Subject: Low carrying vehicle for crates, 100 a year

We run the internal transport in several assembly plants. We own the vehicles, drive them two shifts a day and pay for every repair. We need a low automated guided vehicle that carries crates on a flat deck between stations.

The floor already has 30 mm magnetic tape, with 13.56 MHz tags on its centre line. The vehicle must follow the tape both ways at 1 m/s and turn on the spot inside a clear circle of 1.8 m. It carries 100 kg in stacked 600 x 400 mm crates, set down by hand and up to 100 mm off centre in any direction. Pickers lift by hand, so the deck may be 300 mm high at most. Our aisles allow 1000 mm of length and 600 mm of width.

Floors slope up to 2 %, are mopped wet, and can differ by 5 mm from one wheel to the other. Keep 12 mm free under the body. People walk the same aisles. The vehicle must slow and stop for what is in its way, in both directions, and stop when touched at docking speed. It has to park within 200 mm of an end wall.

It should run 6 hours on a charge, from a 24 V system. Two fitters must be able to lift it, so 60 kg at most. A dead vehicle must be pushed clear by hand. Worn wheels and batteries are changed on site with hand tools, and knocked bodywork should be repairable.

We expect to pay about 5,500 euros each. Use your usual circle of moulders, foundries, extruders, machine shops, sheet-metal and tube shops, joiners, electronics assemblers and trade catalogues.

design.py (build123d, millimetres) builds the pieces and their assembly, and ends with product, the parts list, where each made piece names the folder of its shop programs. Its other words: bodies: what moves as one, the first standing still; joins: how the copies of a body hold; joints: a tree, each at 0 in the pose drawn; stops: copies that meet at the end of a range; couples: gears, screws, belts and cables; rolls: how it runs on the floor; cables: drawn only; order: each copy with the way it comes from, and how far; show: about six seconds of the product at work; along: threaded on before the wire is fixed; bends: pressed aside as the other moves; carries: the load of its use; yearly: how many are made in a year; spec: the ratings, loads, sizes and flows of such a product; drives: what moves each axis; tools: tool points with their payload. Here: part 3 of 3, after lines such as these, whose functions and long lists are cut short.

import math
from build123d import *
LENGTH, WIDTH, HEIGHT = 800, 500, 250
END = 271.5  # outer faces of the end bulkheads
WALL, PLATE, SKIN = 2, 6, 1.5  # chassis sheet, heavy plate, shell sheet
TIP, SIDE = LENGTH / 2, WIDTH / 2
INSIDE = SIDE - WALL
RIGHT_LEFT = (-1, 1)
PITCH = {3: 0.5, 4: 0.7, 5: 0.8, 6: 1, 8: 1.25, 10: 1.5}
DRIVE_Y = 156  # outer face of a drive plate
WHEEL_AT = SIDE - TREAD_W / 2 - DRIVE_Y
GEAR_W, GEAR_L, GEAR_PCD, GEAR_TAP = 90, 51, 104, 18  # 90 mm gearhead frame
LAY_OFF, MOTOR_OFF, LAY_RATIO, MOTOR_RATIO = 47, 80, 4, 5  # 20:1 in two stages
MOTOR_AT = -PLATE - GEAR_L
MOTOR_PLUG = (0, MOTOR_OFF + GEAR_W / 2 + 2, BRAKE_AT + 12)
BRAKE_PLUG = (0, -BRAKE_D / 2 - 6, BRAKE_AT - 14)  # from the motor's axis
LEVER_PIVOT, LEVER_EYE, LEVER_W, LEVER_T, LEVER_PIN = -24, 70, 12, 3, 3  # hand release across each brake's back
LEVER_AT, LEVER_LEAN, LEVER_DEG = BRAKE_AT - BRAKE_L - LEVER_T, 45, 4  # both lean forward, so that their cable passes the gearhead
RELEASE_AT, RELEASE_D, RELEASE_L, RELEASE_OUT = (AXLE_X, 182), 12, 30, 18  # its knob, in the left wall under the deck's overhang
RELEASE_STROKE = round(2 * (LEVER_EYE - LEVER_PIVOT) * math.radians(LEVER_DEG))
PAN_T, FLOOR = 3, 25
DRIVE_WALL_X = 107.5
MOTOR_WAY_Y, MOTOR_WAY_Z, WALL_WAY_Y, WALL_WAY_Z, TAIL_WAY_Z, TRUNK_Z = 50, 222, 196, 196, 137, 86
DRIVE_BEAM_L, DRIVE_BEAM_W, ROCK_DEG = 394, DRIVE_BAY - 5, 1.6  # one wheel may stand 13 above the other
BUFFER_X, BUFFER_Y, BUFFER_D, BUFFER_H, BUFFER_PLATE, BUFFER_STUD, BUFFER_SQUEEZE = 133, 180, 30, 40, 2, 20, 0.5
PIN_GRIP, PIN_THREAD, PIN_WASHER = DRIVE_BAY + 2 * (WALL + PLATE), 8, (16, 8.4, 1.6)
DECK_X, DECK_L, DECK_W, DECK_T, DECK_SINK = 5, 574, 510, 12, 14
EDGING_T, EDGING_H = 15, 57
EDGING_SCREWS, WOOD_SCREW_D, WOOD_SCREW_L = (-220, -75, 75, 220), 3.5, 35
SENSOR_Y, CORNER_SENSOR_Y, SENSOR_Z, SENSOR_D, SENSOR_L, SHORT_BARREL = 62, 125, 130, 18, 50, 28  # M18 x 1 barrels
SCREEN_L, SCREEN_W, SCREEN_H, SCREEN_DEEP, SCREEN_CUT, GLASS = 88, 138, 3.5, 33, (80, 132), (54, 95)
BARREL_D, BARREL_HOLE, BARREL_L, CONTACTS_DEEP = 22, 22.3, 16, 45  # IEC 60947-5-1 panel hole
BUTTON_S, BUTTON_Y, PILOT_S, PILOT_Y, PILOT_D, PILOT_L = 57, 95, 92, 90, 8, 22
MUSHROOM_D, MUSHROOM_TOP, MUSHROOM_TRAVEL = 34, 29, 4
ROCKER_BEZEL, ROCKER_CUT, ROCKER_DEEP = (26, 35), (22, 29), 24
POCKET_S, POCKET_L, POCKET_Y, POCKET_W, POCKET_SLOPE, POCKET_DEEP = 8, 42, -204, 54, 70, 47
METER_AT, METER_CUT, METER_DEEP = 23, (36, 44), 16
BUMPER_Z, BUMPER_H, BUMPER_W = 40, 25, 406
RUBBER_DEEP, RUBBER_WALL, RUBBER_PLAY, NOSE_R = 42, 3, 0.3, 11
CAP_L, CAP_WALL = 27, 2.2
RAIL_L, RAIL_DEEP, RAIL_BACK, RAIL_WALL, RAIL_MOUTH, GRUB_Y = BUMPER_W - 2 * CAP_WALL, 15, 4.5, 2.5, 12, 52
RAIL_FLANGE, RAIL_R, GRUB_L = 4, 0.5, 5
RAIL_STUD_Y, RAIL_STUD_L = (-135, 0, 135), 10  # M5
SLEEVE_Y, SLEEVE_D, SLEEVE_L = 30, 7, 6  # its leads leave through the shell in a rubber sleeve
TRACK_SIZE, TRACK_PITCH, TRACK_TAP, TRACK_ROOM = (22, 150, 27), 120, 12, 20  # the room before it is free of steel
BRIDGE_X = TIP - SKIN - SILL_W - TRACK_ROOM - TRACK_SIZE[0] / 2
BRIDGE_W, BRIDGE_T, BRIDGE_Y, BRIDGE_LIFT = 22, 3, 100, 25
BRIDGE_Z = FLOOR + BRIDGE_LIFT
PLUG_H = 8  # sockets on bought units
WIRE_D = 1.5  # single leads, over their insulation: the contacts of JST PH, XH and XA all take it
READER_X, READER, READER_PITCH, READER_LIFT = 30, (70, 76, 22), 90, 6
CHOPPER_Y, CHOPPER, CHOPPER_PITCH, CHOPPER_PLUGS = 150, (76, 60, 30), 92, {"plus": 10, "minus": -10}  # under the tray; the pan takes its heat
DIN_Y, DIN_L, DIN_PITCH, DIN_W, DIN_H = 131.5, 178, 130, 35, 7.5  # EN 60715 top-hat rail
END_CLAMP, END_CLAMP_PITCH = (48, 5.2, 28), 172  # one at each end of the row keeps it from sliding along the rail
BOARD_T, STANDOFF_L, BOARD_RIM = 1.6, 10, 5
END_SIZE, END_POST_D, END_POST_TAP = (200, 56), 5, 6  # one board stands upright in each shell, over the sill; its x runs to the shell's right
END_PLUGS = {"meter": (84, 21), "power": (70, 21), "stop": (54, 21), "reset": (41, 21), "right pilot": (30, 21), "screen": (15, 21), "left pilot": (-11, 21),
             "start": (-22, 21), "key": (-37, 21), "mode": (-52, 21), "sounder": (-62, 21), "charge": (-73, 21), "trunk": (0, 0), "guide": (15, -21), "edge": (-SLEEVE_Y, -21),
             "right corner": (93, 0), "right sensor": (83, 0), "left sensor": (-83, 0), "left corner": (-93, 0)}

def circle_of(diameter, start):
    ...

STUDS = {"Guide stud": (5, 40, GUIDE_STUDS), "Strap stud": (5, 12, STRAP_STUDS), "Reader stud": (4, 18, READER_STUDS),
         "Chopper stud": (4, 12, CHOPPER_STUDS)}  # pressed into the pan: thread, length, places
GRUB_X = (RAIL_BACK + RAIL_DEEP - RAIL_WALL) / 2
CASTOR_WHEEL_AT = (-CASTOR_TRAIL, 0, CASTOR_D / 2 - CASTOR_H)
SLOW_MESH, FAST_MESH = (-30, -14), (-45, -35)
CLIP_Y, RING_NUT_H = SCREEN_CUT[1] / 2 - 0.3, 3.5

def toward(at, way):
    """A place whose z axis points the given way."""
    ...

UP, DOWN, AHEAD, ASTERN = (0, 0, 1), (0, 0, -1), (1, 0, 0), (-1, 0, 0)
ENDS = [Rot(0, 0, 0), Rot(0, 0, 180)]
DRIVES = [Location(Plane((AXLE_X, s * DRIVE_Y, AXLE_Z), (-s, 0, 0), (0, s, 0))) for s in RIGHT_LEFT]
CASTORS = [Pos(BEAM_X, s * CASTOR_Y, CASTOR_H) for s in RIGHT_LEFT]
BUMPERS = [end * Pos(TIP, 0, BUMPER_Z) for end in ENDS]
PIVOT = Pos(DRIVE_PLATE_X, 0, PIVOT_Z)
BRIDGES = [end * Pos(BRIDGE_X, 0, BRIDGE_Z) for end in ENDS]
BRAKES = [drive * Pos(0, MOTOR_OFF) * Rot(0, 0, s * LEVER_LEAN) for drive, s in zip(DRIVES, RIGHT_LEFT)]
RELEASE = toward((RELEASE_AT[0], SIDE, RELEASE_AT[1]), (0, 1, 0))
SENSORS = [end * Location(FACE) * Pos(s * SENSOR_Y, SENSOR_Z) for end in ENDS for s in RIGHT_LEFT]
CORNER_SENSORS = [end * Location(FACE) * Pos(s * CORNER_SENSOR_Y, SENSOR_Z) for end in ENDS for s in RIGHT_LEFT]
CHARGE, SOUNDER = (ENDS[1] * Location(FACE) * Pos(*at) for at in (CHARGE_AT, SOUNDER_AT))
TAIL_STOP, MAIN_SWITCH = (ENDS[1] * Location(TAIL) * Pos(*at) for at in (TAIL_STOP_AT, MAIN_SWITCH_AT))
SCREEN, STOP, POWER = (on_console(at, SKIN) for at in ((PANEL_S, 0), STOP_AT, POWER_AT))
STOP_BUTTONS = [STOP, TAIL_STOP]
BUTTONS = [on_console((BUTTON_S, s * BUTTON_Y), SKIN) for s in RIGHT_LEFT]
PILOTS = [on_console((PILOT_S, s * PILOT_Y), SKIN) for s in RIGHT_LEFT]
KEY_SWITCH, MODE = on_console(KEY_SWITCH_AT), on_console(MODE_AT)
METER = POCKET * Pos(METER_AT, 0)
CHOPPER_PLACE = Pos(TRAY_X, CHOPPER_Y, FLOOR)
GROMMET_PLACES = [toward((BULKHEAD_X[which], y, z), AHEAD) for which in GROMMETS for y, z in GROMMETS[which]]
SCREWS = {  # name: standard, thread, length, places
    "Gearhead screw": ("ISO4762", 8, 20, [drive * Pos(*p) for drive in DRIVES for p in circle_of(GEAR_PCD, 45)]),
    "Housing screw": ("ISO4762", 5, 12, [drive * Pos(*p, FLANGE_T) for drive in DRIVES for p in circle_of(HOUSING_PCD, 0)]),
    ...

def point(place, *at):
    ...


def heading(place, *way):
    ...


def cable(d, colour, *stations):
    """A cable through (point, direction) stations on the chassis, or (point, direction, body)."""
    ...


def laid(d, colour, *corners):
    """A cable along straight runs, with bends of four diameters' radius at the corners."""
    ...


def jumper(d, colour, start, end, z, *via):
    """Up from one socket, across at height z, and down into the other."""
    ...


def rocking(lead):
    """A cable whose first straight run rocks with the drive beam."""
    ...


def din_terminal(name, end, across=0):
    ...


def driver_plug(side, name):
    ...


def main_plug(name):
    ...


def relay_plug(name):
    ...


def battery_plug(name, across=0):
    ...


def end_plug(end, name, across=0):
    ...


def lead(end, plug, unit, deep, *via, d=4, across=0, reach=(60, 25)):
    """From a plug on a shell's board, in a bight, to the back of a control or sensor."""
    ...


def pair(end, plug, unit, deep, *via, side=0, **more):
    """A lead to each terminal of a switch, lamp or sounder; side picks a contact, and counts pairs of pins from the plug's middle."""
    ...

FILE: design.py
def to_tail(d, colour, start, dy, dz, unit, across, deep, turn_x):
    """Along the left wall, through both rear bulkheads, to the back of a unit in the tail."""
    y, z, before = WALL_WAY_Y + dy, WALL_WAY_Z + dz, point(unit, across, 0, -deep - 30)
    return laid(d, colour, start, (*start[:2], z), (start[0] - 22, y, z), (turn_x, y, z), (turn_x, y, TAIL_WAY_Z), (turn_x, before[1] + 50, TAIL_WAY_Z),
                before, point(unit, across, 0, -deep))


def to_chopper(colour, start, z, terminal):
    """Over the tray's left edge, and down along the wall."""
    end = point(CHOPPER_PLACE, CHOPPER_PLUGS[terminal], CHOPPER[1] / 2 + PLUG_H, CHOPPER[2] / 2)
    return laid(4, colour, start, (*start[:2], z), (end[0], INSIDE - 10, z), (end[0], INSIDE - 10, end[2]), end)


def supply_cables():
    live, inlet = din_terminal("contactor", -1, 12), din_terminal("logic fuse", -1)
    return [
        jumper(4, "red", battery_plug("plus"), din_terminal("main fuse", 1), 215),
        to_tail(4, "red", din_terminal("main fuse", -1), -5, 3, MAIN_SWITCH, 12, CONTACTS_DEEP, -311),
        to_tail(4, "red", live, 5, 3, MAIN_SWITCH, -12, CONTACTS_DEEP, -305),
        jumper(4, "red", live, inlet, 185),  # it shares the clamp of the main switch's lead
        jumper(2.5, "red", battery_plug("charge", -3), din_terminal("charge fuse", 1), 224),
        to_tail(2.5, "red", din_terminal("charge fuse", -1), -3, -3, CHARGE, 4, SHORT_BARREL, -300),
        to_tail(2.5, "black", battery_plug("charge", 3), 3, -6, CHARGE, -4, SHORT_BARREL, -296),
        jumper(4, "red", din_terminal("contactor", 1, 12), driver_plug(1, "plus in"), 232),
        jumper(4, "black", battery_plug("minus"), driver_plug(1, "minus in"), 205),
        to_chopper("red", din_terminal("contactor", 1, 12), 195, "plus"),  # both share the clamps of the drivers' feed
        to_chopper("black", driver_plug(1, "minus in"), 214, "minus"),
        jumper(4, "red", driver_plug(1, "plus out"), driver_plug(-1, "plus in"), 150),
        jumper(4, "black", driver_plug(1, "minus out"), driver_plug(-1, "minus in"), 150),
        jumper(2.5, "red", din_terminal("logic fuse", 1, 3), din_terminal("converter", 1, -5), 192),
        jumper(2.5, "black", driver_plug(-1, "minus out"), din_terminal("converter", -1, 5), 224),
        jumper(4, "grey", din_terminal("converter", -1, -5), main_plug("power"), 216),
        jumper(2, "red", din_terminal("logic fuse", 1, -3), main_plug("pack"), 220),  # the pack's own voltage
        jumper(2, "red", main_plug("pack"), driver_plug(-1, "plus out"), 142),  # precharge
    ]


def control_cables():
    front, rear, reader = main_plug("front"), main_plug("rear"), main_plug("reader")
    reader_socket = (READER_X + 22, -READER[1] / 2 - PLUG_H, FLOOR + READER_LIFT + READER[2] / 2)
    return [
        jumper(5, "yellow", din_terminal("safety", 1, -5), main_plug("safety"), 212),
        jumper(6, "yellow", din_terminal("edge", 1), main_plug("edges"), 220),
        jumper(3, "yellow", din_terminal("safety", 1, 5), din_terminal("contactor", 1, -12), 208),  # coil
        jumper(3, "yellow", din_terminal("contactor", -1, -12), main_plug("mirror"), 228),  # mirror contact
        jumper(3, "yellow", din_terminal("safety", -1), relay_plug("power"), 204),
        jumper(4, "grey", main_plug("relays"), relay_plug("control"), 125),
        jumper(4.5, "violet", main_plug("drivers"), driver_plug(-1, "can in"), 152),
        cable(4.5, "violet", (driver_plug(-1, "can out"), UP), (driver_plug(1, "can in"), DOWN)),
        laid(9, "grey", front, (*front[:2], 175), (50, 0, MOTOR_WAY_Z), (145, 0, MOTOR_WAY_Z), (145, 0, TRUNK_Z), end_plug(0, "trunk")),
        laid(9, "grey", rear, (*rear[:2], WALL_WAY_Z), (-40, -WALL_WAY_Y, WALL_WAY_Z), (-310, -WALL_WAY_Y, WALL_WAY_Z), (-310, -120, TRUNK_Z), (-310, 0, TRUNK_Z), end_plug(1, "trunk")),
        laid(4, "grey", reader, (*reader[:2], 130), (reader_socket[0], 14 - SIDE, 130), (reader_socket[0], 14 - SIDE, reader_socket[2]), reader_socket),
    ]

def drive_cables():
    cables, inward = [], (0, -1, 0)
    for s, drive, brake, name in zip(RIGHT_LEFT, DRIVES, BRAKES, ("right", "left")):
        plug, out, y, z = relay_plug(name), point(brake, 0, BRAKE_PLUG[1] - 20, BRAKE_PLUG[2]), s * (MOTOR_WAY_Y - 4), MOTOR_WAY_Z - 4
        cables.append(rocking(jumper(6, "orange", point(drive, *MOTOR_PLUG), driver_plug(s, "motor"), MOTOR_WAY_Z + 4, (DRIVE_WALL_X - 12, s * (MOTOR_WAY_Y + 3)))))
        cables.append(rocking(laid(4, "black", point(brake, *BRAKE_PLUG), out, (130, *out[1:]), (130, y, z), (85, y, z), (*plug[:2], z), plug)))
    # The release cable's sheath ends on the left lever and its wire on the right one, so a pull draws both together; the sheath's bow lets its end follow
    right, left = (point(brake, 0, LEVER_EYE, LEVER_AT + LEVER_T / 2) for brake in BRAKES)
    over = ((left[0], DRIVE_Y - PLATE, left[2]), inward)
    cables.append(cable(5, "black", (point(RELEASE, 0, 0, -RELEASE_L), inward), over, (left, inward, "left brake lever")))
    cables.append(cable(1.5, "grey", (point(RELEASE, 0, 0, 6 - RELEASE_L), inward, "brake release"), (point(RELEASE, 0, 0, -RELEASE_L), inward), over,
                        (left, inward, "left brake lever"), (right, inward, "right brake lever")))
    return cables


def shell_cables():
    console = {"reset": (BUTTONS[0], CONTACTS_DEEP), "right pilot": (PILOTS[0], PILOT_L), "left pilot": (PILOTS[1], PILOT_L),
               "start": (BUTTONS[1], CONTACTS_DEEP), "mode": (MODE, ROCKER_DEEP)}
    cables = [wire for plug, unit in console.items() for wire in pair(0, plug, *unit)]
    cables += [wire for side in (-1, 0, 1) for wire in pair(0, "key", KEY_SWITCH, CONTACTS_DEEP, side=side)]
    cables += [lead(0, "power", POWER * Pos(0, 5 * k), ROCKER_DEEP, d=WIRE_D, across=-2.5 * k) for k in (-1, 0, 1)]  # the third is its lamp's return
    cables += pair(0, "meter", METER, METER_DEEP, ((END + 7, POCKET_Y + 25, 160), (0, -0.7, 0.7))) + pair(1, "sounder", SOUNDER, SHORT_BARREL, reach=(40, 25))
    cables += [lead(0, "screen", SCREEN, SCREEN_DEEP), lead(1, "charge", CHARGE * Pos(0, -4), SHORT_BARREL, d=WIRE_D)]
    for end in (0, 1):
        for k, side in enumerate(("right", "left")):
            cables += pair(end, "stop", STOP_BUTTONS[end], CONTACTS_DEEP, side=RIGHT_LEFT[k] / 2)
            cables.append(lead(end, f"{side} sensor", SENSORS[2 * end + k], SENSOR_L))
            cables.append(lead(end, f"{side} corner", CORNER_SENSORS[2 * end + k], SHORT_BARREL, reach=(45, 25)))
        cables += pair(end, "edge", BUMPERS[end] * Location(Plane.YZ) * Pos(SLEEVE_Y, 0), SLEEVE_L, reach=(14, 20))
        socket = BRIDGES[end] * toward((-TRACK_SIZE[0] / 2 - PLUG_H, 0, -10), AHEAD)
        over, down = point(ENDS[end], BRIDGE_X - 24, -8, TRUNK_Z + END_PLUGS["guide"][1]), point(ENDS[end], BRIDGE_X - 37, -3, BRIDGE_Z + 2)
        cables.append(lead(end, "guide", socket, 0, (over, heading(ENDS[end], *ASTERN)), (down, DOWN)))
    return cables


# ======== Order of assembly ========

def copies(name, *numbers):
    return [f"{name}-{n}" for n in numbers]


def first(name, count):
    return copies(name, *range(1, count + 1))


def nth(name, k, count):
    """The k-th set of so many copies: one side's, or one end's."""
    return copies(name, *range(k * count + 1, (k + 1) * count + 1))


def put(what, way=None, travel=30):
    step = {"put": [what] if isinstance(what, str) else what}
    return step | {"from": list(way), "travel": travel} if way else step


def group(name, steps, way, travel):
    return [{"group": name, "steps": steps}, put("@" + name, way, travel)]


def against(way):
    return tuple(-v for v in way)


NORMAL, METER_WAY, TAIL_NORMAL = (heading(place, *UP) for place in (SCREEN, METER, TAIL_STOP))
GEARMOTOR = ("Gearhead case", "Gearhead output", "Gearhead layshaft", "Motor stator", "Motor rotor", "Brake body", "Brake lever", "Brake disc")
BULKHEADS = ["Front bulkhead-1", "Drive bulkhead-1", "Beam bulkhead-1", "Rear bulkhead-1"]
DIN_COPIES = ["Edge relay-1", "Safety relay-1", "Converter-1", "Logic fuse-1", "Main fuse-1", "Charge fuse-1", "Contactor-1", *first("End clamp", 2)]
STUD_COPIES = [copy for name, (_, _, points) in STUDS.items() for copy in first(name, len(points))]


def chassis_steps():
    rear = [put(BULKHEADS[3]), put(nth("Bulkhead nut", 1, 4), AHEAD, 8), put(first("Castor beam", 2), AHEAD), put(BULKHEADS[2], AHEAD)]
    return [
        put("Base pan-1"), put(STUD_COPIES, DOWN, 45), put(first("Tray post", 4) + first("Shell pin", 4), UP), put(BULKHEADS[1], UP, 240),
        *group("front bulkhead", [put(BULKHEADS[0]), put(nth("Bulkhead nut", 0, 4), ASTERN, 8)], UP, 240), *group("rear bulkheads", rear, UP, 240),
        put("Pivot boss-1", AHEAD), put("Pivot boss-2", ASTERN), put("Splash wall-1", AHEAD), put("Battery tray-1", UP, 80),
        *group("right wall", [put("Right wall-1"), put(nth("Ledge nut", 0, 4), DOWN, 8)], (0, -1, 0), 50),
        *group("left wall", [put("Left wall-1"), put(nth("Ledge nut", 1, 4), DOWN, 8)], (0, 1, 0), 50),
    ]


def drive_steps(k, s):
    out, inward, n = (0, s, 0), (0, -s, 0), k + 1
    bearing = lambda i: [f"Bearing inner ring-{2 * k + i}", f"Bearing outer ring-{2 * k + i}"]
    spindle = [put(f"Wheel shaft-{n}"), put(bearing(1), inward, 70), put(bearing(2), out, 60), put(f"Shaft circlip-{n}", inward, 60),
               put(f"Wheel spacer-{n}", out, 50), put(nth("Key", k, 2), heading(DRIVES[k], *AHEAD), 10)]
    cartridge = [put(f"Bearing housing-{n}"), *group(f"spindle {n}", spindle, out, 120), put(f"Bore circlip-{n}", out, 50)]
    return [
        {"group": f"guard {n}", "steps": [put(f"Wheel guard-{n}"), put(nth("Guard nut", k, 2), out, 8)]},
        {"put": [f"@guard {n}"], "path": [[0, 0, 28], [0, -s * 40, 0], [0, 0, 80]]}, put(nth("Guard screw", k, 2), inward, 15),
        {"put": [f"{name}-{n}" for name in GEARMOTOR], "path": [[0, -s * 6, 0], [0, 0, 230]]}, put(nth("Gearhead screw", k, 4), out, 110),
        *group(f"cartridge {n}", cartridge, out, 150), put(nth("Housing screw", k, 4), out, 110),
        *group(f"wheel {n}", [put(f"Wheel core-{n}"), {"put": [f"Tread-{n}"], "in_place": "poured"}], out, 60), put(f"End washer-{n}", out), put(f"Wheel screw-{n}", out),
    ]


def release_steps():
    return [put(["Brake release body-1", "Brake release knob-1"], (0, 1, 0), 40), put("Brake release nut-1", (0, -1, 0), 35)]


def beam_steps():
    beam = [put("Drive beam-1"), put("Drive plate-1", (0, -1, 0), 60), put("Drive plate-2", (0, 1, 0), 60), put("Pivot tube-1", AHEAD), put("Pivot tube-2", ASTERN),
            put("Pivot bush-1", AHEAD), put("Pivot bush-2", ASTERN), *[put([f"Buffer stud-{n}", f"Buffer rubber-{n}"], DOWN) for n in (1, 2)], put(first("Buffer nut", 2), UP)]
    # The reader's sheet goes in first, since the pivot's nut will stand over its edge
    return [put("Reader sheet-1", UP), *group("drive beam", beam, UP, 240), put("Pivot pin-1", AHEAD, 200), put("Keeper screw-1", AHEAD), put("Pivot washer-1", ASTERN), put("Pivot nut-1", ASTERN)]


def castor_steps():
    steps = [put([f"Castor plate-{n}", f"Castor fork-{n}", f"Castor wheel-{n}"], DOWN, 110) for n in (1, 2)]
    for k, s in enumerate(RIGHT_LEFT):  # each screw passes the castor's axle bolt on its own side
        steps.append({"put": copies("Castor screw", *[i + 2 * k for i in (1, 2, 5, 6)]), "path": [[0, 0, -20], [0, 8 * s, 0], [0, 0, -100]]})
    return steps + [put(first("Castor nut", 8), UP), put(first("Grommet", len(GROMMET_PLACES)), AHEAD, 10)]


def guide_steps(k):
    bridge = [put(f"Sensor bridge-{k + 1}"), put(f"Guide sensor-{k + 1}", DOWN), put(nth("Sensor screw", k, 2), UP)]
    return [put(nth("Bridge spacer", k, 2), UP, 45), *group(f"bridge {k + 1}", bridge, UP, 50), put(nth("Guide nut", k, 2), UP)]


def fitting_steps(k, out):
    """What both shells get, once their top is welded in."""
    inward, n = against(out), k + 1
    edge = [f"Bumper {part}-{n}" for part in ("rail", "rubber", "contact")] + nth("Bumper cap", k, 2)
    return [put(f"Shell sill-{n}", inward), put(nth("Board post", k, 6), inward),
            put(nth("Obstacle sensor", k, 2) + nth("Corner sensor", k, 2), out, 60), put(nth("Sensor nut", k, 2) + nth("Sensor nut", k + 2, 2), inward, 55),
            *group(f"edge {n}", [put(edge), put(nth("Grub screw", k, 2), UP, 10)], out, 20), put(nth("Rail nut", k, 3), inward),
            put(f"End board-{n}", inward), put(nth("End board screw", k, 6), inward)]


def shell_steps():
    back, under = against(NORMAL), against(TAIL_NORMAL)
    panel = [put("Console panel-1"), put(["Touch screen-1", "Screen glass-1"], NORMAL, 50), put(first("Screen clip", 2), back, 40),
             put(["Stop button body-1", "Stop button head-1"], NORMAL), put(["Push button body-1", "Amber button-1"], NORMAL), put(["Push button body-2", "Green button-1"], NORMAL),
             put(["Snap-in switch body-1", "Lit button-1"], NORMAL), put(first("Pilot lamp", 2), NORMAL), put(first("Pilot lamp nut", 2), back), put(first("Ring nut", 3), back),
             put(["Stop button contacts-1", *first("Push button contacts", 2)], back)]
    nose = [put("Nose top-1"), put(first("Panel nut", 4), back, 8), put("Meter pocket-1", back), put("Nose wall-1", AHEAD, 140), *fitting_steps(0, AHEAD),
            {"put": ["Battery meter-1", "Meter glass-1"], "path": [[-4.5 * v for v in METER_WAY], [0, 60, 0]]}, put(["Key switch body-1", "Key switch lock-1"], NORMAL), put("Ring nut-4", back),
            put("Key switch contacts-1", back), put(["Snap-in switch body-2", "Black button-1"], NORMAL), *group("console", panel, NORMAL, 60), put(first("Panel screw", 4), NORMAL)]
    tail = [put("Tail top-1"), put("Tail wall-1", ASTERN, 140), *fitting_steps(1, ASTERN), put(["Charge socket-1", "Sounder-1"], ASTERN, 40), put(copies("Ring nut", 5, 6), AHEAD, 35),
            put(["Stop button body-2", "Stop button head-2"], TAIL_NORMAL), put("Ring nut-7", under), put("Stop button contacts-2", under),
            put("Main switch-1", under, 12), put("Ring nut-8", TAIL_NORMAL), put("Main switch knob-1", TAIL_NORMAL)]
    return [*group("nose", nose, UP, 230), put(nth("Shell screw", 0, 4), AHEAD), *group("tail", tail, UP, 230), put(nth("Shell screw", 1, 4), ASTERN)]


def closing_steps():
    tray = [put("Electronics tray-1"), put(first("Tray nut", 6), DOWN, 8), put(first("Standoff", 8), DOWN, 15), put(["Main board-1", "Relay board-1"], UP), put(first("Board screw", 8), UP),
            put(first("Motor driver", 2), UP), put(first("Driver screw", 4), UP, 50), put("DIN rail-1", UP), put(first("DIN rail screw", 2), UP),
            *[put(unit, UP) for unit in DIN_COPIES]]
    deck = [put("Deck board-1"), put("Deck edging-1", (0, -1, 0)), put("Deck edging-2", (0, 1, 0)), put(nth("Edging screw", 0, 4), (0, -1, 0), 50), put(nth("Edging screw", 1, 4), (0, 1, 0), 50)]
    return [
        put(first("Reader spacer", 2), UP), put("Tag reader-1", UP), put(first("Reader nut", 2), UP), put("Brake chopper-1", UP), put(first("Chopper nut", 2), UP),
        {"group": "tray", "steps": tray}, {"put": ["@tray"], "path": [[0, 0, 200]]}, put(first("Tray screw", 4), UP),
        put(first("Battery pad", 4), UP), put("Battery-1", UP, 230),
        *group("strap", [put("Battery strap-1"), put(copies("Battery pad", 5, 6), DOWN)], UP, 230), put(first("Strap nut", 2), UP),
        *group("top plate", [put("Top plate-1"), put(first("Deck nut", 6), DOWN, 8)], UP, 40), put(first("Top plate screw", 8), UP),
        *group("deck", deck, UP, 70), put(first("Deck screw", 6), UP),
    ]


# ======== Product ========

def made(name, material, finish):
    return {name: {"folder": name.lower().replace(" ", "_"), "material": material, "finish": finish}}


def bought(name, sold_as, material=None, finish=None, grams=None, threads=None):
    entry = {"bought": sold_as, "material": material, "finish": finish, "grams": grams, "threads": threads}
    return {name: {word: value for word, value in entry.items() if value}}


def thread(male, d, pitch, z0, z1, x=0, y=0):
    return {"male": male, "d": d, "pitch": pitch, "from": [x, y, z0], "to": [x, y, z1]}


def joint(name, kind, on, at, axis, **more):
    return {"name": name, "type": kind, "on": on, "moves": name, "at": list(at), "axis": list(axis), **more}


STEEL, SHEET, TURNING = "mild steel S235", "steel DC01", "free-cutting steel 11SMnPb30"
GREY, WHITE, ZINC, BLACK = "#43454a paint", "white paint", "zinc steel", "black plastic"
DRIVE_UNIT = "brushless gear motor 24 V 100 W 3000 rpm with Hall sensors, 20:1 hollow-shaft flat gearbox and 0.5 N m spring brake with hand-release lever and release switch"
CASTOR_UNIT = "swivel castor, top plate 77 x 67, 75 x 30 polyurethane, 100 kg"
BUFFER_UNIT = "rubber stop buffer 30 x 40 M8, one stud 20 mm, 45 Shore A, 40 N/mm"
EDGE_UNIT = f"pressure-sensitive safety edge {BUMPER_H} x {RUBBER_DEEP}, {BUMPER_W} long, monitored 8k2 contact, 24 V, 40 N within 3 mm, on its aluminium rail, with end caps and M5 studs"
RELEASE_UNIT = "pull-knob control cable, turn to lock, M12 sleeve"
SCREEN_UNIT = "touch panel 4.3 inch, 24 V 3 W, RS-485"
STOP_UNIT = "emergency stop button 22 mm, 34 mm head, twist release, 2 NC"
BUTTON_UNIT = "push button 22 mm, momentary, domed, 1 NO, 24 V"
KEY_UNIT = "key switch 22 mm, 2 positions, spring return, 3 NO, 24 V"
SNAP_UNIT = "snap-in push switch 22 x 29, latching, 24 V 6 A"
METER_UNIT = "battery meter 24 V, LCD, snap-in"
ISOLATOR = "battery main switch 22 mm, 48 V 50 A"
M22 = [thread(True, BARREL_D, 1.5, 0, -BARREL_L + 4)]
M18 = [thread(True, SENSOR_D, 1, 0, -SHORT_BARREL)]
WHEEL_RPM, PAYLOAD = 150, 100

PIECES = [
    *[made(name, STEEL, GREY) for name in ("Base pan", "Right wall", "Left wall", "Front bulkhead", "Drive bulkhead", "Beam bulkhead", "Rear bulkhead",
                                           "Drive plate", "Pivot boss", "Tray post", "Shell pin", "Top plate", "Castor beam", "Drive beam", "Pivot tube")],
    *[made(name, SHEET, GREY) for name in ("Battery tray", "Battery strap", "Wheel guard", "Splash wall")],
    *[made(name, SHEET, WHITE) for name in ("Nose wall", "Nose top", "Meter pocket", "Tail wall", "Tail top", "Console panel")],
    made("Shell sill", STEEL, WHITE),
    made("Deck board", "plywood", "beech"), made("Deck edging", "plywood", "#2e2015 paint"),  # phenolic film on the edging's faces
    made("Wheel core", "cast iron", "#16202b paint"),
    made("Tread", "rubber", "#b5301f rubber"),  # cast polyurethane, 95 Shore A
    made("Wheel shaft", "steel C45", "bright steel"), made("Pivot pin", "steel C45", ZINC), made("Bearing housing", TURNING, "blackened steel"),
    *[made(name, TURNING, ZINC) for name in ("Wheel spacer", "End washer")],
    made("Sensor bridge", "aluminium 5052-H32", "aluminium"), made("Electronics tray", "aluminium 5052-H32", "aluminium"),
    made("Battery pad", "foam", "black foam"), made("Reader sheet", "pc", BLACK), *[made(name, "FR4", "green plastic") for name in ("Main board", "Relay board", "End board")],

    *[bought(name, f"{standard} M{d}x{length}", finish=ZINC) for name, (standard, d, length, _) in SCREWS.items()],
    bought("Edging screw", f"WOOD {WOOD_SCREW_D}x{WOOD_SCREW_L}"), bought("Grub screw", f"ISO4026 M4x{GRUB_L}", finish=ZINC),
    bought("Pivot washer", f"ISO7089 M{PIN_THREAD}"),
    *[bought(name, f"STUD M{d}x{length}") for name, (d, length, _) in STUDS.items()],
    *[bought(name, f"ISO10511 M{d}") for name, d in (("Pivot nut", PIN_THREAD), ("Castor nut", 8), ("Buffer nut", 8), ("Rail nut", 5), ("Guide nut", 5),
                                                     ("Strap nut", 5), ("Reader nut", 4), ("Chopper nut", 4))],
    *[bought(name, f"CLINCH M{d}") for name, d in (("Ledge nut", 6), ("Deck nut", 6), ("Bulkhead nut", 5), ("Guard nut", 4), ("Tray nut", 4), ("Panel nut", 3))],
    bought("Standoff", f"STANDOFF M3x{STANDOFF_L}"), bought("Bearing inner ring", "BEARING 6004"), bought("Bearing outer ring", "BEARING 6004"),
    bought("Shaft circlip", "shaft circlip DIN 471 20 x 1.2, groove 19 x 1.3", "spring steel", "blackened spring steel", 1.3),
    bought("Bore circlip", "bore circlip DIN 472 42 x 1.75, groove 44.5 x 1.85", "spring steel", "blackened spring steel", 5.4),
    bought("Key", "parallel key DIN6885 A 6 x 6 x 25, steel C45", "steel C45", "bright steel", 6.7),
    bought("Pivot bush", "flanged plain bush 12 x 14 x 12, flange 20, plastic", "filled pa6 with solid lubricant", "dark grey plastic", 0.9),  # sold oversize, drawn as pressed in
    bought("Buffer stud", BUFFER_UNIT, ZINC, ZINC, 18.4, [thread(True, 8, PITCH[8], 0, -BUFFER_STUD)]), bought("Buffer rubber", BUFFER_UNIT, "rubber, 45 shore a", "black", 32),
    {"Grommet": {"bought": "rubber grommet for a 25 mm hole, 25 x 19, 2 mm panel", "material": "rubber", "finish": "black rubber", "grams": 3, "flexible": True}},
    bought("Reader spacer", "nylon spacer sleeve 9 x 4.3 x 5", "pa6", "white plastic", 0.3),
    bought("Bridge spacer", f"aluminium round spacer M5 x {BRIDGE_LIFT}, plain, outside 10", "aluminium", "aluminium", 3.8),
    bought("Board post", f"tapped weld stud ISO 13918 IT, M3 in {END_POST_D} x {STANDOFF_L}", STEEL, WHITE, 1.3, [thread(False, 3, PITCH[3], STANDOFF_L, STANDOFF_L - END_POST_TAP)]),
    bought("Brake release nut", "thin panel nut M12x1, hexagon 17, 4 thick, brass", "brass", "nickel", 4.6, [thread(False, RELEASE_D, 1, 0, 4)]),
    bought("Ring nut", "slotted round panel nut M22x1.5, 28 wide, 3.5 thick", "brass", "nickel", 6.5, [thread(False, BARREL_D, 1.5, 0, RING_NUT_H)]),
    bought("Sensor nut", "thin panel nut M18x1, hexagon 24, 4 thick, brass", "brass", "nickel", 8, [thread(False, SENSOR_D, 1, 0, 4)]),
    bought("Pilot lamp nut", "thin panel nut M8x0.75, hexagon 10, 2 thick, brass", "brass", "nickel", 0.6, [thread(False, PILOT_D, 0.75, 0, 2)]),

    bought("Gearhead case", DRIVE_UNIT, "aluminium", "#a9adb2 paint", 1250, [thread(False, 8, PITCH[8], -PLATE, -PLATE - GEAR_TAP, *p) for p in circle_of(GEAR_PCD, 45)]),
    bought("Gearhead output", DRIVE_UNIT, "steel", "bright steel", 560), bought("Gearhead layshaft", DRIVE_UNIT, "steel", "bright steel", 250),
    bought("Motor stator", DRIVE_UNIT, "aluminium", "black paint", 1000), bought("Motor rotor", DRIVE_UNIT, "steel", "bright steel", 400),
    bought("Brake body", DRIVE_UNIT, "steel", ZINC, 230), bought("Brake lever", DRIVE_UNIT, "steel", ZINC, 28), bought("Brake disc", DRIVE_UNIT, "steel", "blackened steel", 15),
    bought("Brake release body", RELEASE_UNIT, "steel", ZINC, 26, [thread(True, RELEASE_D, 1, 0, -16)]), bought("Brake release knob", RELEASE_UNIT, "steel", BLACK, 14),
    bought("Castor plate", CASTOR_UNIT, ZINC, ZINC, 153), bought("Castor fork", CASTOR_UNIT, ZINC, ZINC, 203), bought("Castor wheel", CASTOR_UNIT, "rubber", "#b5301f rubber", 104),  # polyurethane

    bought("Touch screen", SCREEN_UNIT, "abs", BLACK, 220), bought("Screen glass", SCREEN_UNIT, "glass", "#9db4e6 plastic", 13), bought("Screen clip", SCREEN_UNIT, "pa6", BLACK, 1),
    bought("Stop button body", STOP_UNIT, "pa6", "light grey plastic", 14, M22), bought("Stop button head", STOP_UNIT, "pa6", "#d9301f plastic", 10),
    bought("Stop button contacts", STOP_UNIT, "pa6", "grey plastic", 28),
    bought("Push button body", BUTTON_UNIT, "pa6", BLACK, 10, M22), bought("Amber button", BUTTON_UNIT, "pc", "#a85a14 plastic", 5),
    bought("Green button", BUTTON_UNIT, "pc", "#1c7a35 plastic", 5), bought("Push button contacts", BUTTON_UNIT, "pa6", "grey plastic", 20),
    bought("Key switch body", KEY_UNIT, "pa6", BLACK, 12, M22), bought("Key switch lock", KEY_UNIT, "zinc alloy", BLACK, 24), bought("Key switch contacts", KEY_UNIT, "pa6", "grey plastic", 36),
    bought("Snap-in switch body", SNAP_UNIT, "pa6", BLACK, 16), bought("Lit button", SNAP_UNIT, "pc", "#35e060 plastic", 2), bought("Black button", SNAP_UNIT, "pa6", BLACK, 2),
    bought("Pilot lamp", "panel indicator lamp 8 mm, LED, 24 V DC", "brass", "#4a4036 plastic", 6, [thread(True, PILOT_D, 0.75, 0, -12)]),
    bought("Battery meter", METER_UNIT, "abs", BLACK, 25), bought("Meter glass", METER_UNIT, "glass", "#9a979c plastic", 3),
    bought("Obstacle sensor", "ultrasonic distance sensor M18, 24 V 1 W, 0.1 to 2 m, 40 degree beam, slow and stop outputs, PNP, on when clear, input for a second stop range",
           "pbt", "#2a2228 plastic", 35, M18),
    bought("Corner sensor", "ultrasonic distance sensor M18, 24 V 0.5 W, 0.1 to 1 m, flat beam 110 x 40 degrees, stop output, PNP, on when clear, input for a second stop range",
           "pbt", "#efe4dc plastic", 22, M18),
    bought("Main switch", ISOLATOR, "pa6", BLACK, 95, [thread(True, BARREL_D, 1.5, -SKIN, 8)]), bought("Main switch knob", ISOLATOR, "pa6", "red plastic", 8),
    bought("Charge socket", "circular charge socket M22, 3 female contacts: plus, minus and drive inhibit, 30 V 10 A", "brass", "nickel", 30, M22),
    bought("Sounder", "panel buzzer 22 mm, 24 V 0.5 W", "abs", BLACK, 18, M22),
    bought("Bumper rail", EDGE_UNIT, "aluminium", "aluminium", 230,
           [thread(False, 4, PITCH[4], BUMPER_H / 2, BUMPER_H / 2 - RAIL_FLANGE, GRUB_X, s * GRUB_Y) for s in RIGHT_LEFT]
           + [{"male": True, "d": 5, "pitch": PITCH[5], "from": [0, y, 0], "to": [-RAIL_STUD_L, y, 0]} for y in RAIL_STUD_Y]),
    bought("Bumper rubber", EDGE_UNIT, "rubber EPDM", "black rubber", 185), bought("Bumper contact", EDGE_UNIT, "copper", "copper", 20),
    bought("Bumper cap", EDGE_UNIT, "rubber EPDM", "black rubber", 13),
    bought("Guide sensor", "magnetic guide sensor 150 mm, 24 V 1 W, CAN", "abs", BLACK, 140, [thread(False, 4, PITCH[4], 0, -TRACK_TAP, 0, s * TRACK_PITCH / 2) for s in RIGHT_LEFT]),
    bought("Tag reader", "RFID tag reader 13.56 MHz, 24 V 2 W, RS-485", "abs", "#2c5aa0 plastic", 110),
    bought("Battery", "LiFePO4 battery pack 25.6 V 24 Ah, 40 A, of 32 cells 32700 with 6 Ah each, with protection board and thermistor", "abs", "#1f6f9c plastic", 5200),
    bought("Motor driver", "brushless motor driver 24 V, 10 A, 20 A peak, Hall inputs, CAN, separate logic supply, forward and reverse enable inputs, speed limit input, quick-stop ramp, trips at 40 V",
           "aluminium", "black paint", 220),
    bought("Brake chopper", "brake chopper for a 24 V link, on at 33 V, with 2 ohm dump resistor, 540 W for 2 s, 25 W steady", "aluminium", "aluminium", 230),
    bought("DIN rail", f"top-hat rail EN 60715 35 x 7.5, {DIN_L} long", ZINC, ZINC, 53),
    bought("End clamp", f"snap-on end clamp for top-hat rail EN 60715 35, {END_CLAMP[1]} wide, with steel claw", "pa6", "grey plastic", 5),
    bought("Edge relay", "safety edge relay 24 V 2 W, two 8.2 kilohm inputs, 10 ms, self-resetting, 2 force-guided NO, a signal output for each edge, PL d, DIN rail", "pa6", "yellow plastic", 150),
    bought("Safety relay", "safety relay 24 V 2 W, two channels, monitored reset, 3 NO 6 A", "pa6", "yellow plastic", 170),
    bought("Converter", "DC converter 18-36 V to 24 V 60 W, common minus, DIN rail", "pa6", "#5b6068 plastic", 190),
    bought("Logic fuse", "fuse holder 10 x 38 with fuse 5 A, DIN rail", "pa6", "light grey plastic", 60),
    bought("Main fuse", "fuse holder 10 x 38 with fuse 25 A, DIN rail", "pa6", "light grey plastic", 60),
    bought("Charge fuse", "fuse holder 10 x 38 with fuse 10 A, DIN rail", "pa6", "light grey plastic", 60),
    bought("Contactor", "contactor 32 A DC-1 with 1 NC mirror contact, coil 24 V 3 W, DIN rail", "pa6", "grey plastic", 340),
]

BODIES, JOINTS, COUPLES, STOPS = {"chassis": []}, [], [], []
JOINS = [  # chassis: MIG stitch welds; the battery tray is spot welded, the shell pins are plug welded from below; shells: TIG, ground flush, with stud-welded board posts
    *[["Base pan-1", copy, "weld"] for copy in BULKHEADS + first("Tray post", 4) + first("Shell pin", 4) + ["Battery tray-1", "Splash wall-1", "Right wall-1", "Left wall-1"]],
    *[[wall, copy, "weld"] for wall in ("Right wall-1", "Left wall-1") for copy in BULKHEADS],
    *[[beam, copy, "weld"] for beam in first("Castor beam", 2) for copy in BULKHEADS[2:]],
    ["Splash wall-1", "Beam bulkhead-1", "weld"], ["Pivot boss-1", "Front bulkhead-1", "weld"], ["Pivot boss-2", "Drive bulkhead-1", "weld"],
    *[[copy, "Drive beam-1", "weld"] for copy in first("Drive plate", 2) + first("Pivot tube", 2)],
    ["Nose wall-1", "Nose top-1", "weld"], ["Meter pocket-1", "Nose top-1", "weld"], ["Tail wall-1", "Tail top-1", "weld"],
    *[[copy, f"{shell} wall-1", "weld"] for k, shell in enumerate(("Nose", "Tail")) for copy in nth("Shell sill", k, 1) + nth("Board post", k, 6)],
    *[[nut, sheet, "press"] for nuts, sheet in (
        (nth("Ledge nut", 0, 4), "Right wall-1"), (nth("Ledge nut", 1, 4), "Left wall-1"), (nth("Bulkhead nut", 0, 4), BULKHEADS[0]), (nth("Bulkhead nut", 1, 4), BULKHEADS[3]),
        (nth("Guard nut", 0, 2), "Wheel guard-1"), (nth("Guard nut", 1, 2), "Wheel guard-2"), (first("Panel nut", 4), "Nose top-1"), (first("Deck nut", 6), "Top plate-1"),
        (first("Tray nut", 6) + first("Standoff", 8), "Electronics tray-1"), (STUD_COPIES, "Base pan-1")) for nut in nuts],
    *[[f"Pivot bush-{n}", f"Pivot tube-{n}", "press"] for n in (1, 2)],
    *[[unit, "DIN rail-1", "snap"] for unit in DIN_COPIES],
    ["Snap-in switch body-1", "Console panel-1", "snap"], ["Snap-in switch body-2", "Nose top-1", "snap"], ["Battery meter-1", "Meter pocket-1", "snap"],
    ["Screen glass-1", "Touch screen-1", "glue"], ["Meter glass-1", "Battery meter-1", "glue"], ["Main switch knob-1", "Main switch-1", "snap"],
    *[[clip, "Touch screen-1", "snap"] for clip in first("Screen clip", 2)], *[[edging, "Deck board-1", "glue"] for edging in first("Deck edging", 2)],
    ["Reader sheet-1", "Base pan-1", "glue"],
    *[[pad, "Battery tray-1", "glue"] for pad in first("Battery pad", 4)], *[[pad, "Battery strap-1", "glue"] for pad in copies("Battery pad", 5, 6)],
]
BODIES["drive beam"] = ["Drive beam-1", *[copy for name in ("Drive plate", "Pivot tube", "Pivot bush", "Buffer stud", "Buffer rubber", "Buffer nut", "Wheel guard", "Gearhead case",
                                                            "Motor stator", "Brake body", "Bearing housing", "Bore circlip") for copy in first(name, 2)],
                        *first("Guard nut", 4), *first("Guard screw", 4), *first("Bearing outer ring", 4), *first("Gearhead screw", 8), *first("Housing screw", 8)]
# The chassis stands on both castors and this pivot. 100 kg in a rear corner, at (-132, 105), leaves each drive wheel 215 N and gives the near castor 850;
# 50 kg at (-200, 180) leaves each 135. 100 kg in a front corner tilts the deck 1.6 degrees, onto a drive plate's foot, and the far drive wheel keeps about 440 N.
JOINTS.append(joint("drive beam", "hinge", "chassis", point(PIVOT, 0, 0, 0), AHEAD, range=[-ROCK_DEG, ROCK_DEG], holds_by="load"))
for k, (s, side) in enumerate(zip(RIGHT_LEFT, ("right", "left"))):
    n, across = k + 1, (0, 1, 0)
    BODIES[f"{side} wheel"] = [f"{name}-{n}" for name in ("Wheel shaft", "Shaft circlip", "Wheel spacer", "Wheel core", "Tread", "End washer", "Wheel screw", "Gearhead output")] \
        + nth("Bearing inner ring", k, 2) + nth("Key", k, 2)
    BODIES |= {f"{side} layshaft": [f"Gearhead layshaft-{n}"], f"{side} rotor": [f"Motor rotor-{n}", f"Brake disc-{n}"], f"{side} brake lever": [f"Brake lever-{n}"],
               f"{side} castor": [f"Castor fork-{n}"], f"{side} castor wheel": [f"Castor wheel-{n}"]}
    JOINTS += [joint(f"{side} wheel", "hinge", "drive beam", point(DRIVES[k], 0, 0, WHEEL_AT), across),
               joint(f"{side} layshaft", "hinge", "drive beam", point(DRIVES[k], 0, LAY_OFF, FAST_MESH[1]), across),
               joint(f"{side} rotor", "hinge", "drive beam", point(DRIVES[k], 0, MOTOR_OFF, MOTOR_AT), across),
               joint(f"{side} brake lever", "hinge", "drive beam", point(BRAKES[k], 0, LEVER_PIVOT, LEVER_AT), heading(BRAKES[k], *ASTERN), range=[0, LEVER_DEG]),
               joint(f"{side} castor", "hinge", "chassis", point(CASTORS[k], 0, 0, 0), UP),
               joint(f"{side} castor wheel", "hinge", f"{side} castor", point(CASTORS[k], *CASTOR_WHEEL_AT), across)]
    COUPLES += [{"follows": f"{side} layshaft", "drive": f"{side} wheel", "ratio": -LAY_RATIO, "between": [f"Gearhead layshaft-{n}", f"Gearhead output-{n}"], "unit": True},
                {"follows": f"{side} rotor", "drive": f"{side} layshaft", "ratio": -MOTOR_RATIO, "between": [f"Motor rotor-{n}", f"Gearhead layshaft-{n}"], "unit": True},
                {"follows": f"{side} brake lever", "drive": "brake release", "ratio": LEVER_DEG / RELEASE_STROKE, "cable": True}]
    STOPS.append({"joint": "drive beam", "at": -s * ROCK_DEG, "between": [f"Drive plate-{n}", "Base pan-1"]})
    JOINS += [[f"Tread-{n}", f"Wheel core-{n}", "overmould"], [f"Shaft circlip-{n}", f"Wheel shaft-{n}", "snap"], [f"Bore circlip-{n}", f"Bearing housing-{n}", "snap"],
              *[[ring, f"Wheel shaft-{n}", "press"] for ring in nth("Bearing inner ring", k, 2)]]
# With no power at all, this knob frees both brakes, and the vehicle is pushed clear by hand
BODIES["brake release"] = ["Brake release knob-1"]
JOINTS.append(joint("brake release", "slide", "chassis", point(RELEASE, 0, 0, 0), (0, 1, 0), range=[0, RELEASE_STROKE], holds_by=["Brake release knob-1", "Brake release body-1"]))
# The safety edges give in their rubber; the other buttons, the key and the main switch's knob move as they are sold, and have no joints here
for n, (name, place) in enumerate(zip(("stop button", "tail stop button"), STOP_BUTTONS), 1):
    BODIES[name] = [f"Stop button head-{n}"]
    JOINTS.append(joint(name, "slide", "chassis", point(place, 0, 0, 0), heading(place, *DOWN), range=[0, MUSHROOM_TRAVEL], holds_by=[f"Stop button head-{n}", f"Stop button body-{n}"]))

product = {
    "name": "Low-profile carrying AGV",
    "yearly": 100,
    "pieces": {name: entry for piece in PIECES for name, entry in piece.items()},
    "bodies": BODIES,
    "joins": JOINS,
    "joints": JOINTS,
    "stops": STOPS,
    "couples": COUPLES,
    "bends": [[rubber, "Base pan-1"] for rubber in first("Buffer rubber", 2)],
    # 100 W at 3000 rpm through 20:1 at 90 %: 5.7 N m at 150 rpm; 1 m/s needs 127 rpm
    "drives": [{"joint": f"{side} wheel", "by": [f"Motor stator-{n}", f"Motor rotor-{n}"], "rated": 5.7, "peak": 11.4, "speed": 6 * WHEEL_RPM, "brake": True}
               for n, side in enumerate(("right", "left"), 1)],
    "rolls": {"along": AHEAD, "wheels": [["right wheel", "Tread-1"], ["left wheel", "Tread-2"], ["right castor wheel", "Castor wheel-1"], ["left castor wheel", "Castor wheel-2"]]},
    "tools": [{"on": "Deck board-1", "at": [DECK_X, 0, HEIGHT + DECK_T], "payload_kg": PAYLOAD}],
    "carries": [{"on": ["Deck board-1"], "newtons": 10 * PAYLOAD}],
    # Battery rail, 25.6 V, 25 A: pack - main fuse - main switch - contactor - both drivers and the brake chopper, 4 mm2; 10 A rated, 21 A peak.
    #   The chopper lies on the drivers' side of the contactor and holds their link at 33 V: it takes 540 W, and a stop from top speed returns at most 360 W and 105 J.
    # Charge rail, 29.2 V, 5 A: tail socket - 10 A fuse - the pack's protection board. The charger's plug ties the third contact to minus, which opens the stop loop.
    # Logic rail, 24 V, 2.5 A: main switch - 5 A fuse - converter - main board, which feeds both trunks, the drivers' logic, the tag reader, the edge relay and the safety relay.
    # Pack rail, 25.6 V, 0.5 A: 5 A fuse - main board, which measures it, precharges the drivers through 470 ohms, and passes it down the front trunk to the meter.
    # Motors and Hall sensors: each on its own driver, 10 A, 20 A peak, by one orange cable; the violet leads bring CAN, logic supply, the two enables and the speed limit.
    # Brakes, 24 V, 0.3 A each: safety relay - relay board - black leads, which also carry the release switches; the main board lifts the brakes through the relays.
    # Screen (RS-485), meter, buttons, key, lamps, sounder, edges, obstacle, corner and guide sensors: grey leads to their shell's end board, and its one trunk to the main board.
    # Sockets are keyed by series and pole count: buses, lamps, meter and mirror contact on JST PH; brakes, stop buttons, edges, charger and pack on XA; the rest on XH.
    #   Both RS-485 pairs, to screen and tag reader, leave the main board over a TVS array.
    # Edges: each edge's two leads run through its end board, trunk and the main board to the edge relay, which measures the 8.2 kilohms; a push, a short or a break drops it.
    # Stop loop, two closed channels: safety relay - main board - edge relay - at each end the stop button and the charger's two relays - safety relay.
    #   It drops the contactor, the brakes and both enables. The amber button resets it through the contactor's mirror contact, so a welded pole bars the reset.
    # Enables, one chain of contacts for both drivers: safety relay - both release switches - the nose's relay going ahead, the tail's going astern, both in a turn on the spot.
    #   An end's relay holds only while its edge is free and its four sensors are clear; when the chain opens, both drivers stop on their quick-stop ramp.
    # Fields, by one changeover contact: up to 1 m/s with the long fields, or up to 0.1 m/s with the short one, 180, in which it docks, takes tight bends and turns near walls.
    #   The dark pair slows it at 2000 and stops it at 950, and covers the whole 540 width from 571 out; the pale pair stops it at 620, and covers that width from 101 out.
    #   The key, held over, forces 0.1 m/s and bridges the sensors and the edge relay's contacts, but not a pressed edge's link in the enable: it can only back away from that.
    # Stops, at 151 kg: the ramp is 1 m/s2, or 151 N, and astern with the worst load the treads grip with 164 (friction 0.6). After 0.1 s, it stops from 1 m/s in 100 + 500,
    #   and from the motors' top speed in 812, of the 888 between bumper and field. On contact at 0.1 m/s it needs 3 to switch, 4 in 0.04 s and 4.6 to brake, of the edge's 14.5.
    "cables": [*supply_cables(), *control_cables(), *drive_cables(), *shell_cables()],
    "order": [*chassis_steps(), *beam_steps(), *drive_steps(0, -1), *drive_steps(1, 1), *release_steps(), *castor_steps(),
              *guide_steps(0), *guide_steps(1), *shell_steps(), *closing_steps()],
    "show": [
        {"move": {"roll": 600}, "seconds": 2},
        {"move": {"right castor": 180, "left castor": 180}, "seconds": 0.5},
        {"move": {"roll": 0}, "seconds": 2},
        {"move": {"right castor": 360, "left castor": 360}, "seconds": 0.5},
        {"move": {"stop button": MUSHROOM_TRAVEL}, "seconds": 0.3},
        {"move": {"brake release": RELEASE_STROKE}, "seconds": 0.6},
    ],
    "spec": {"size": [LENGTH + 2 * (RUBBER_DEEP + CAP_WALL), DECK_W + 2 * EDGING_T, HEIGHT + DECK_T], "grams": 45000, "volts": 24, "watts": 75, "run_hours": 6},
}
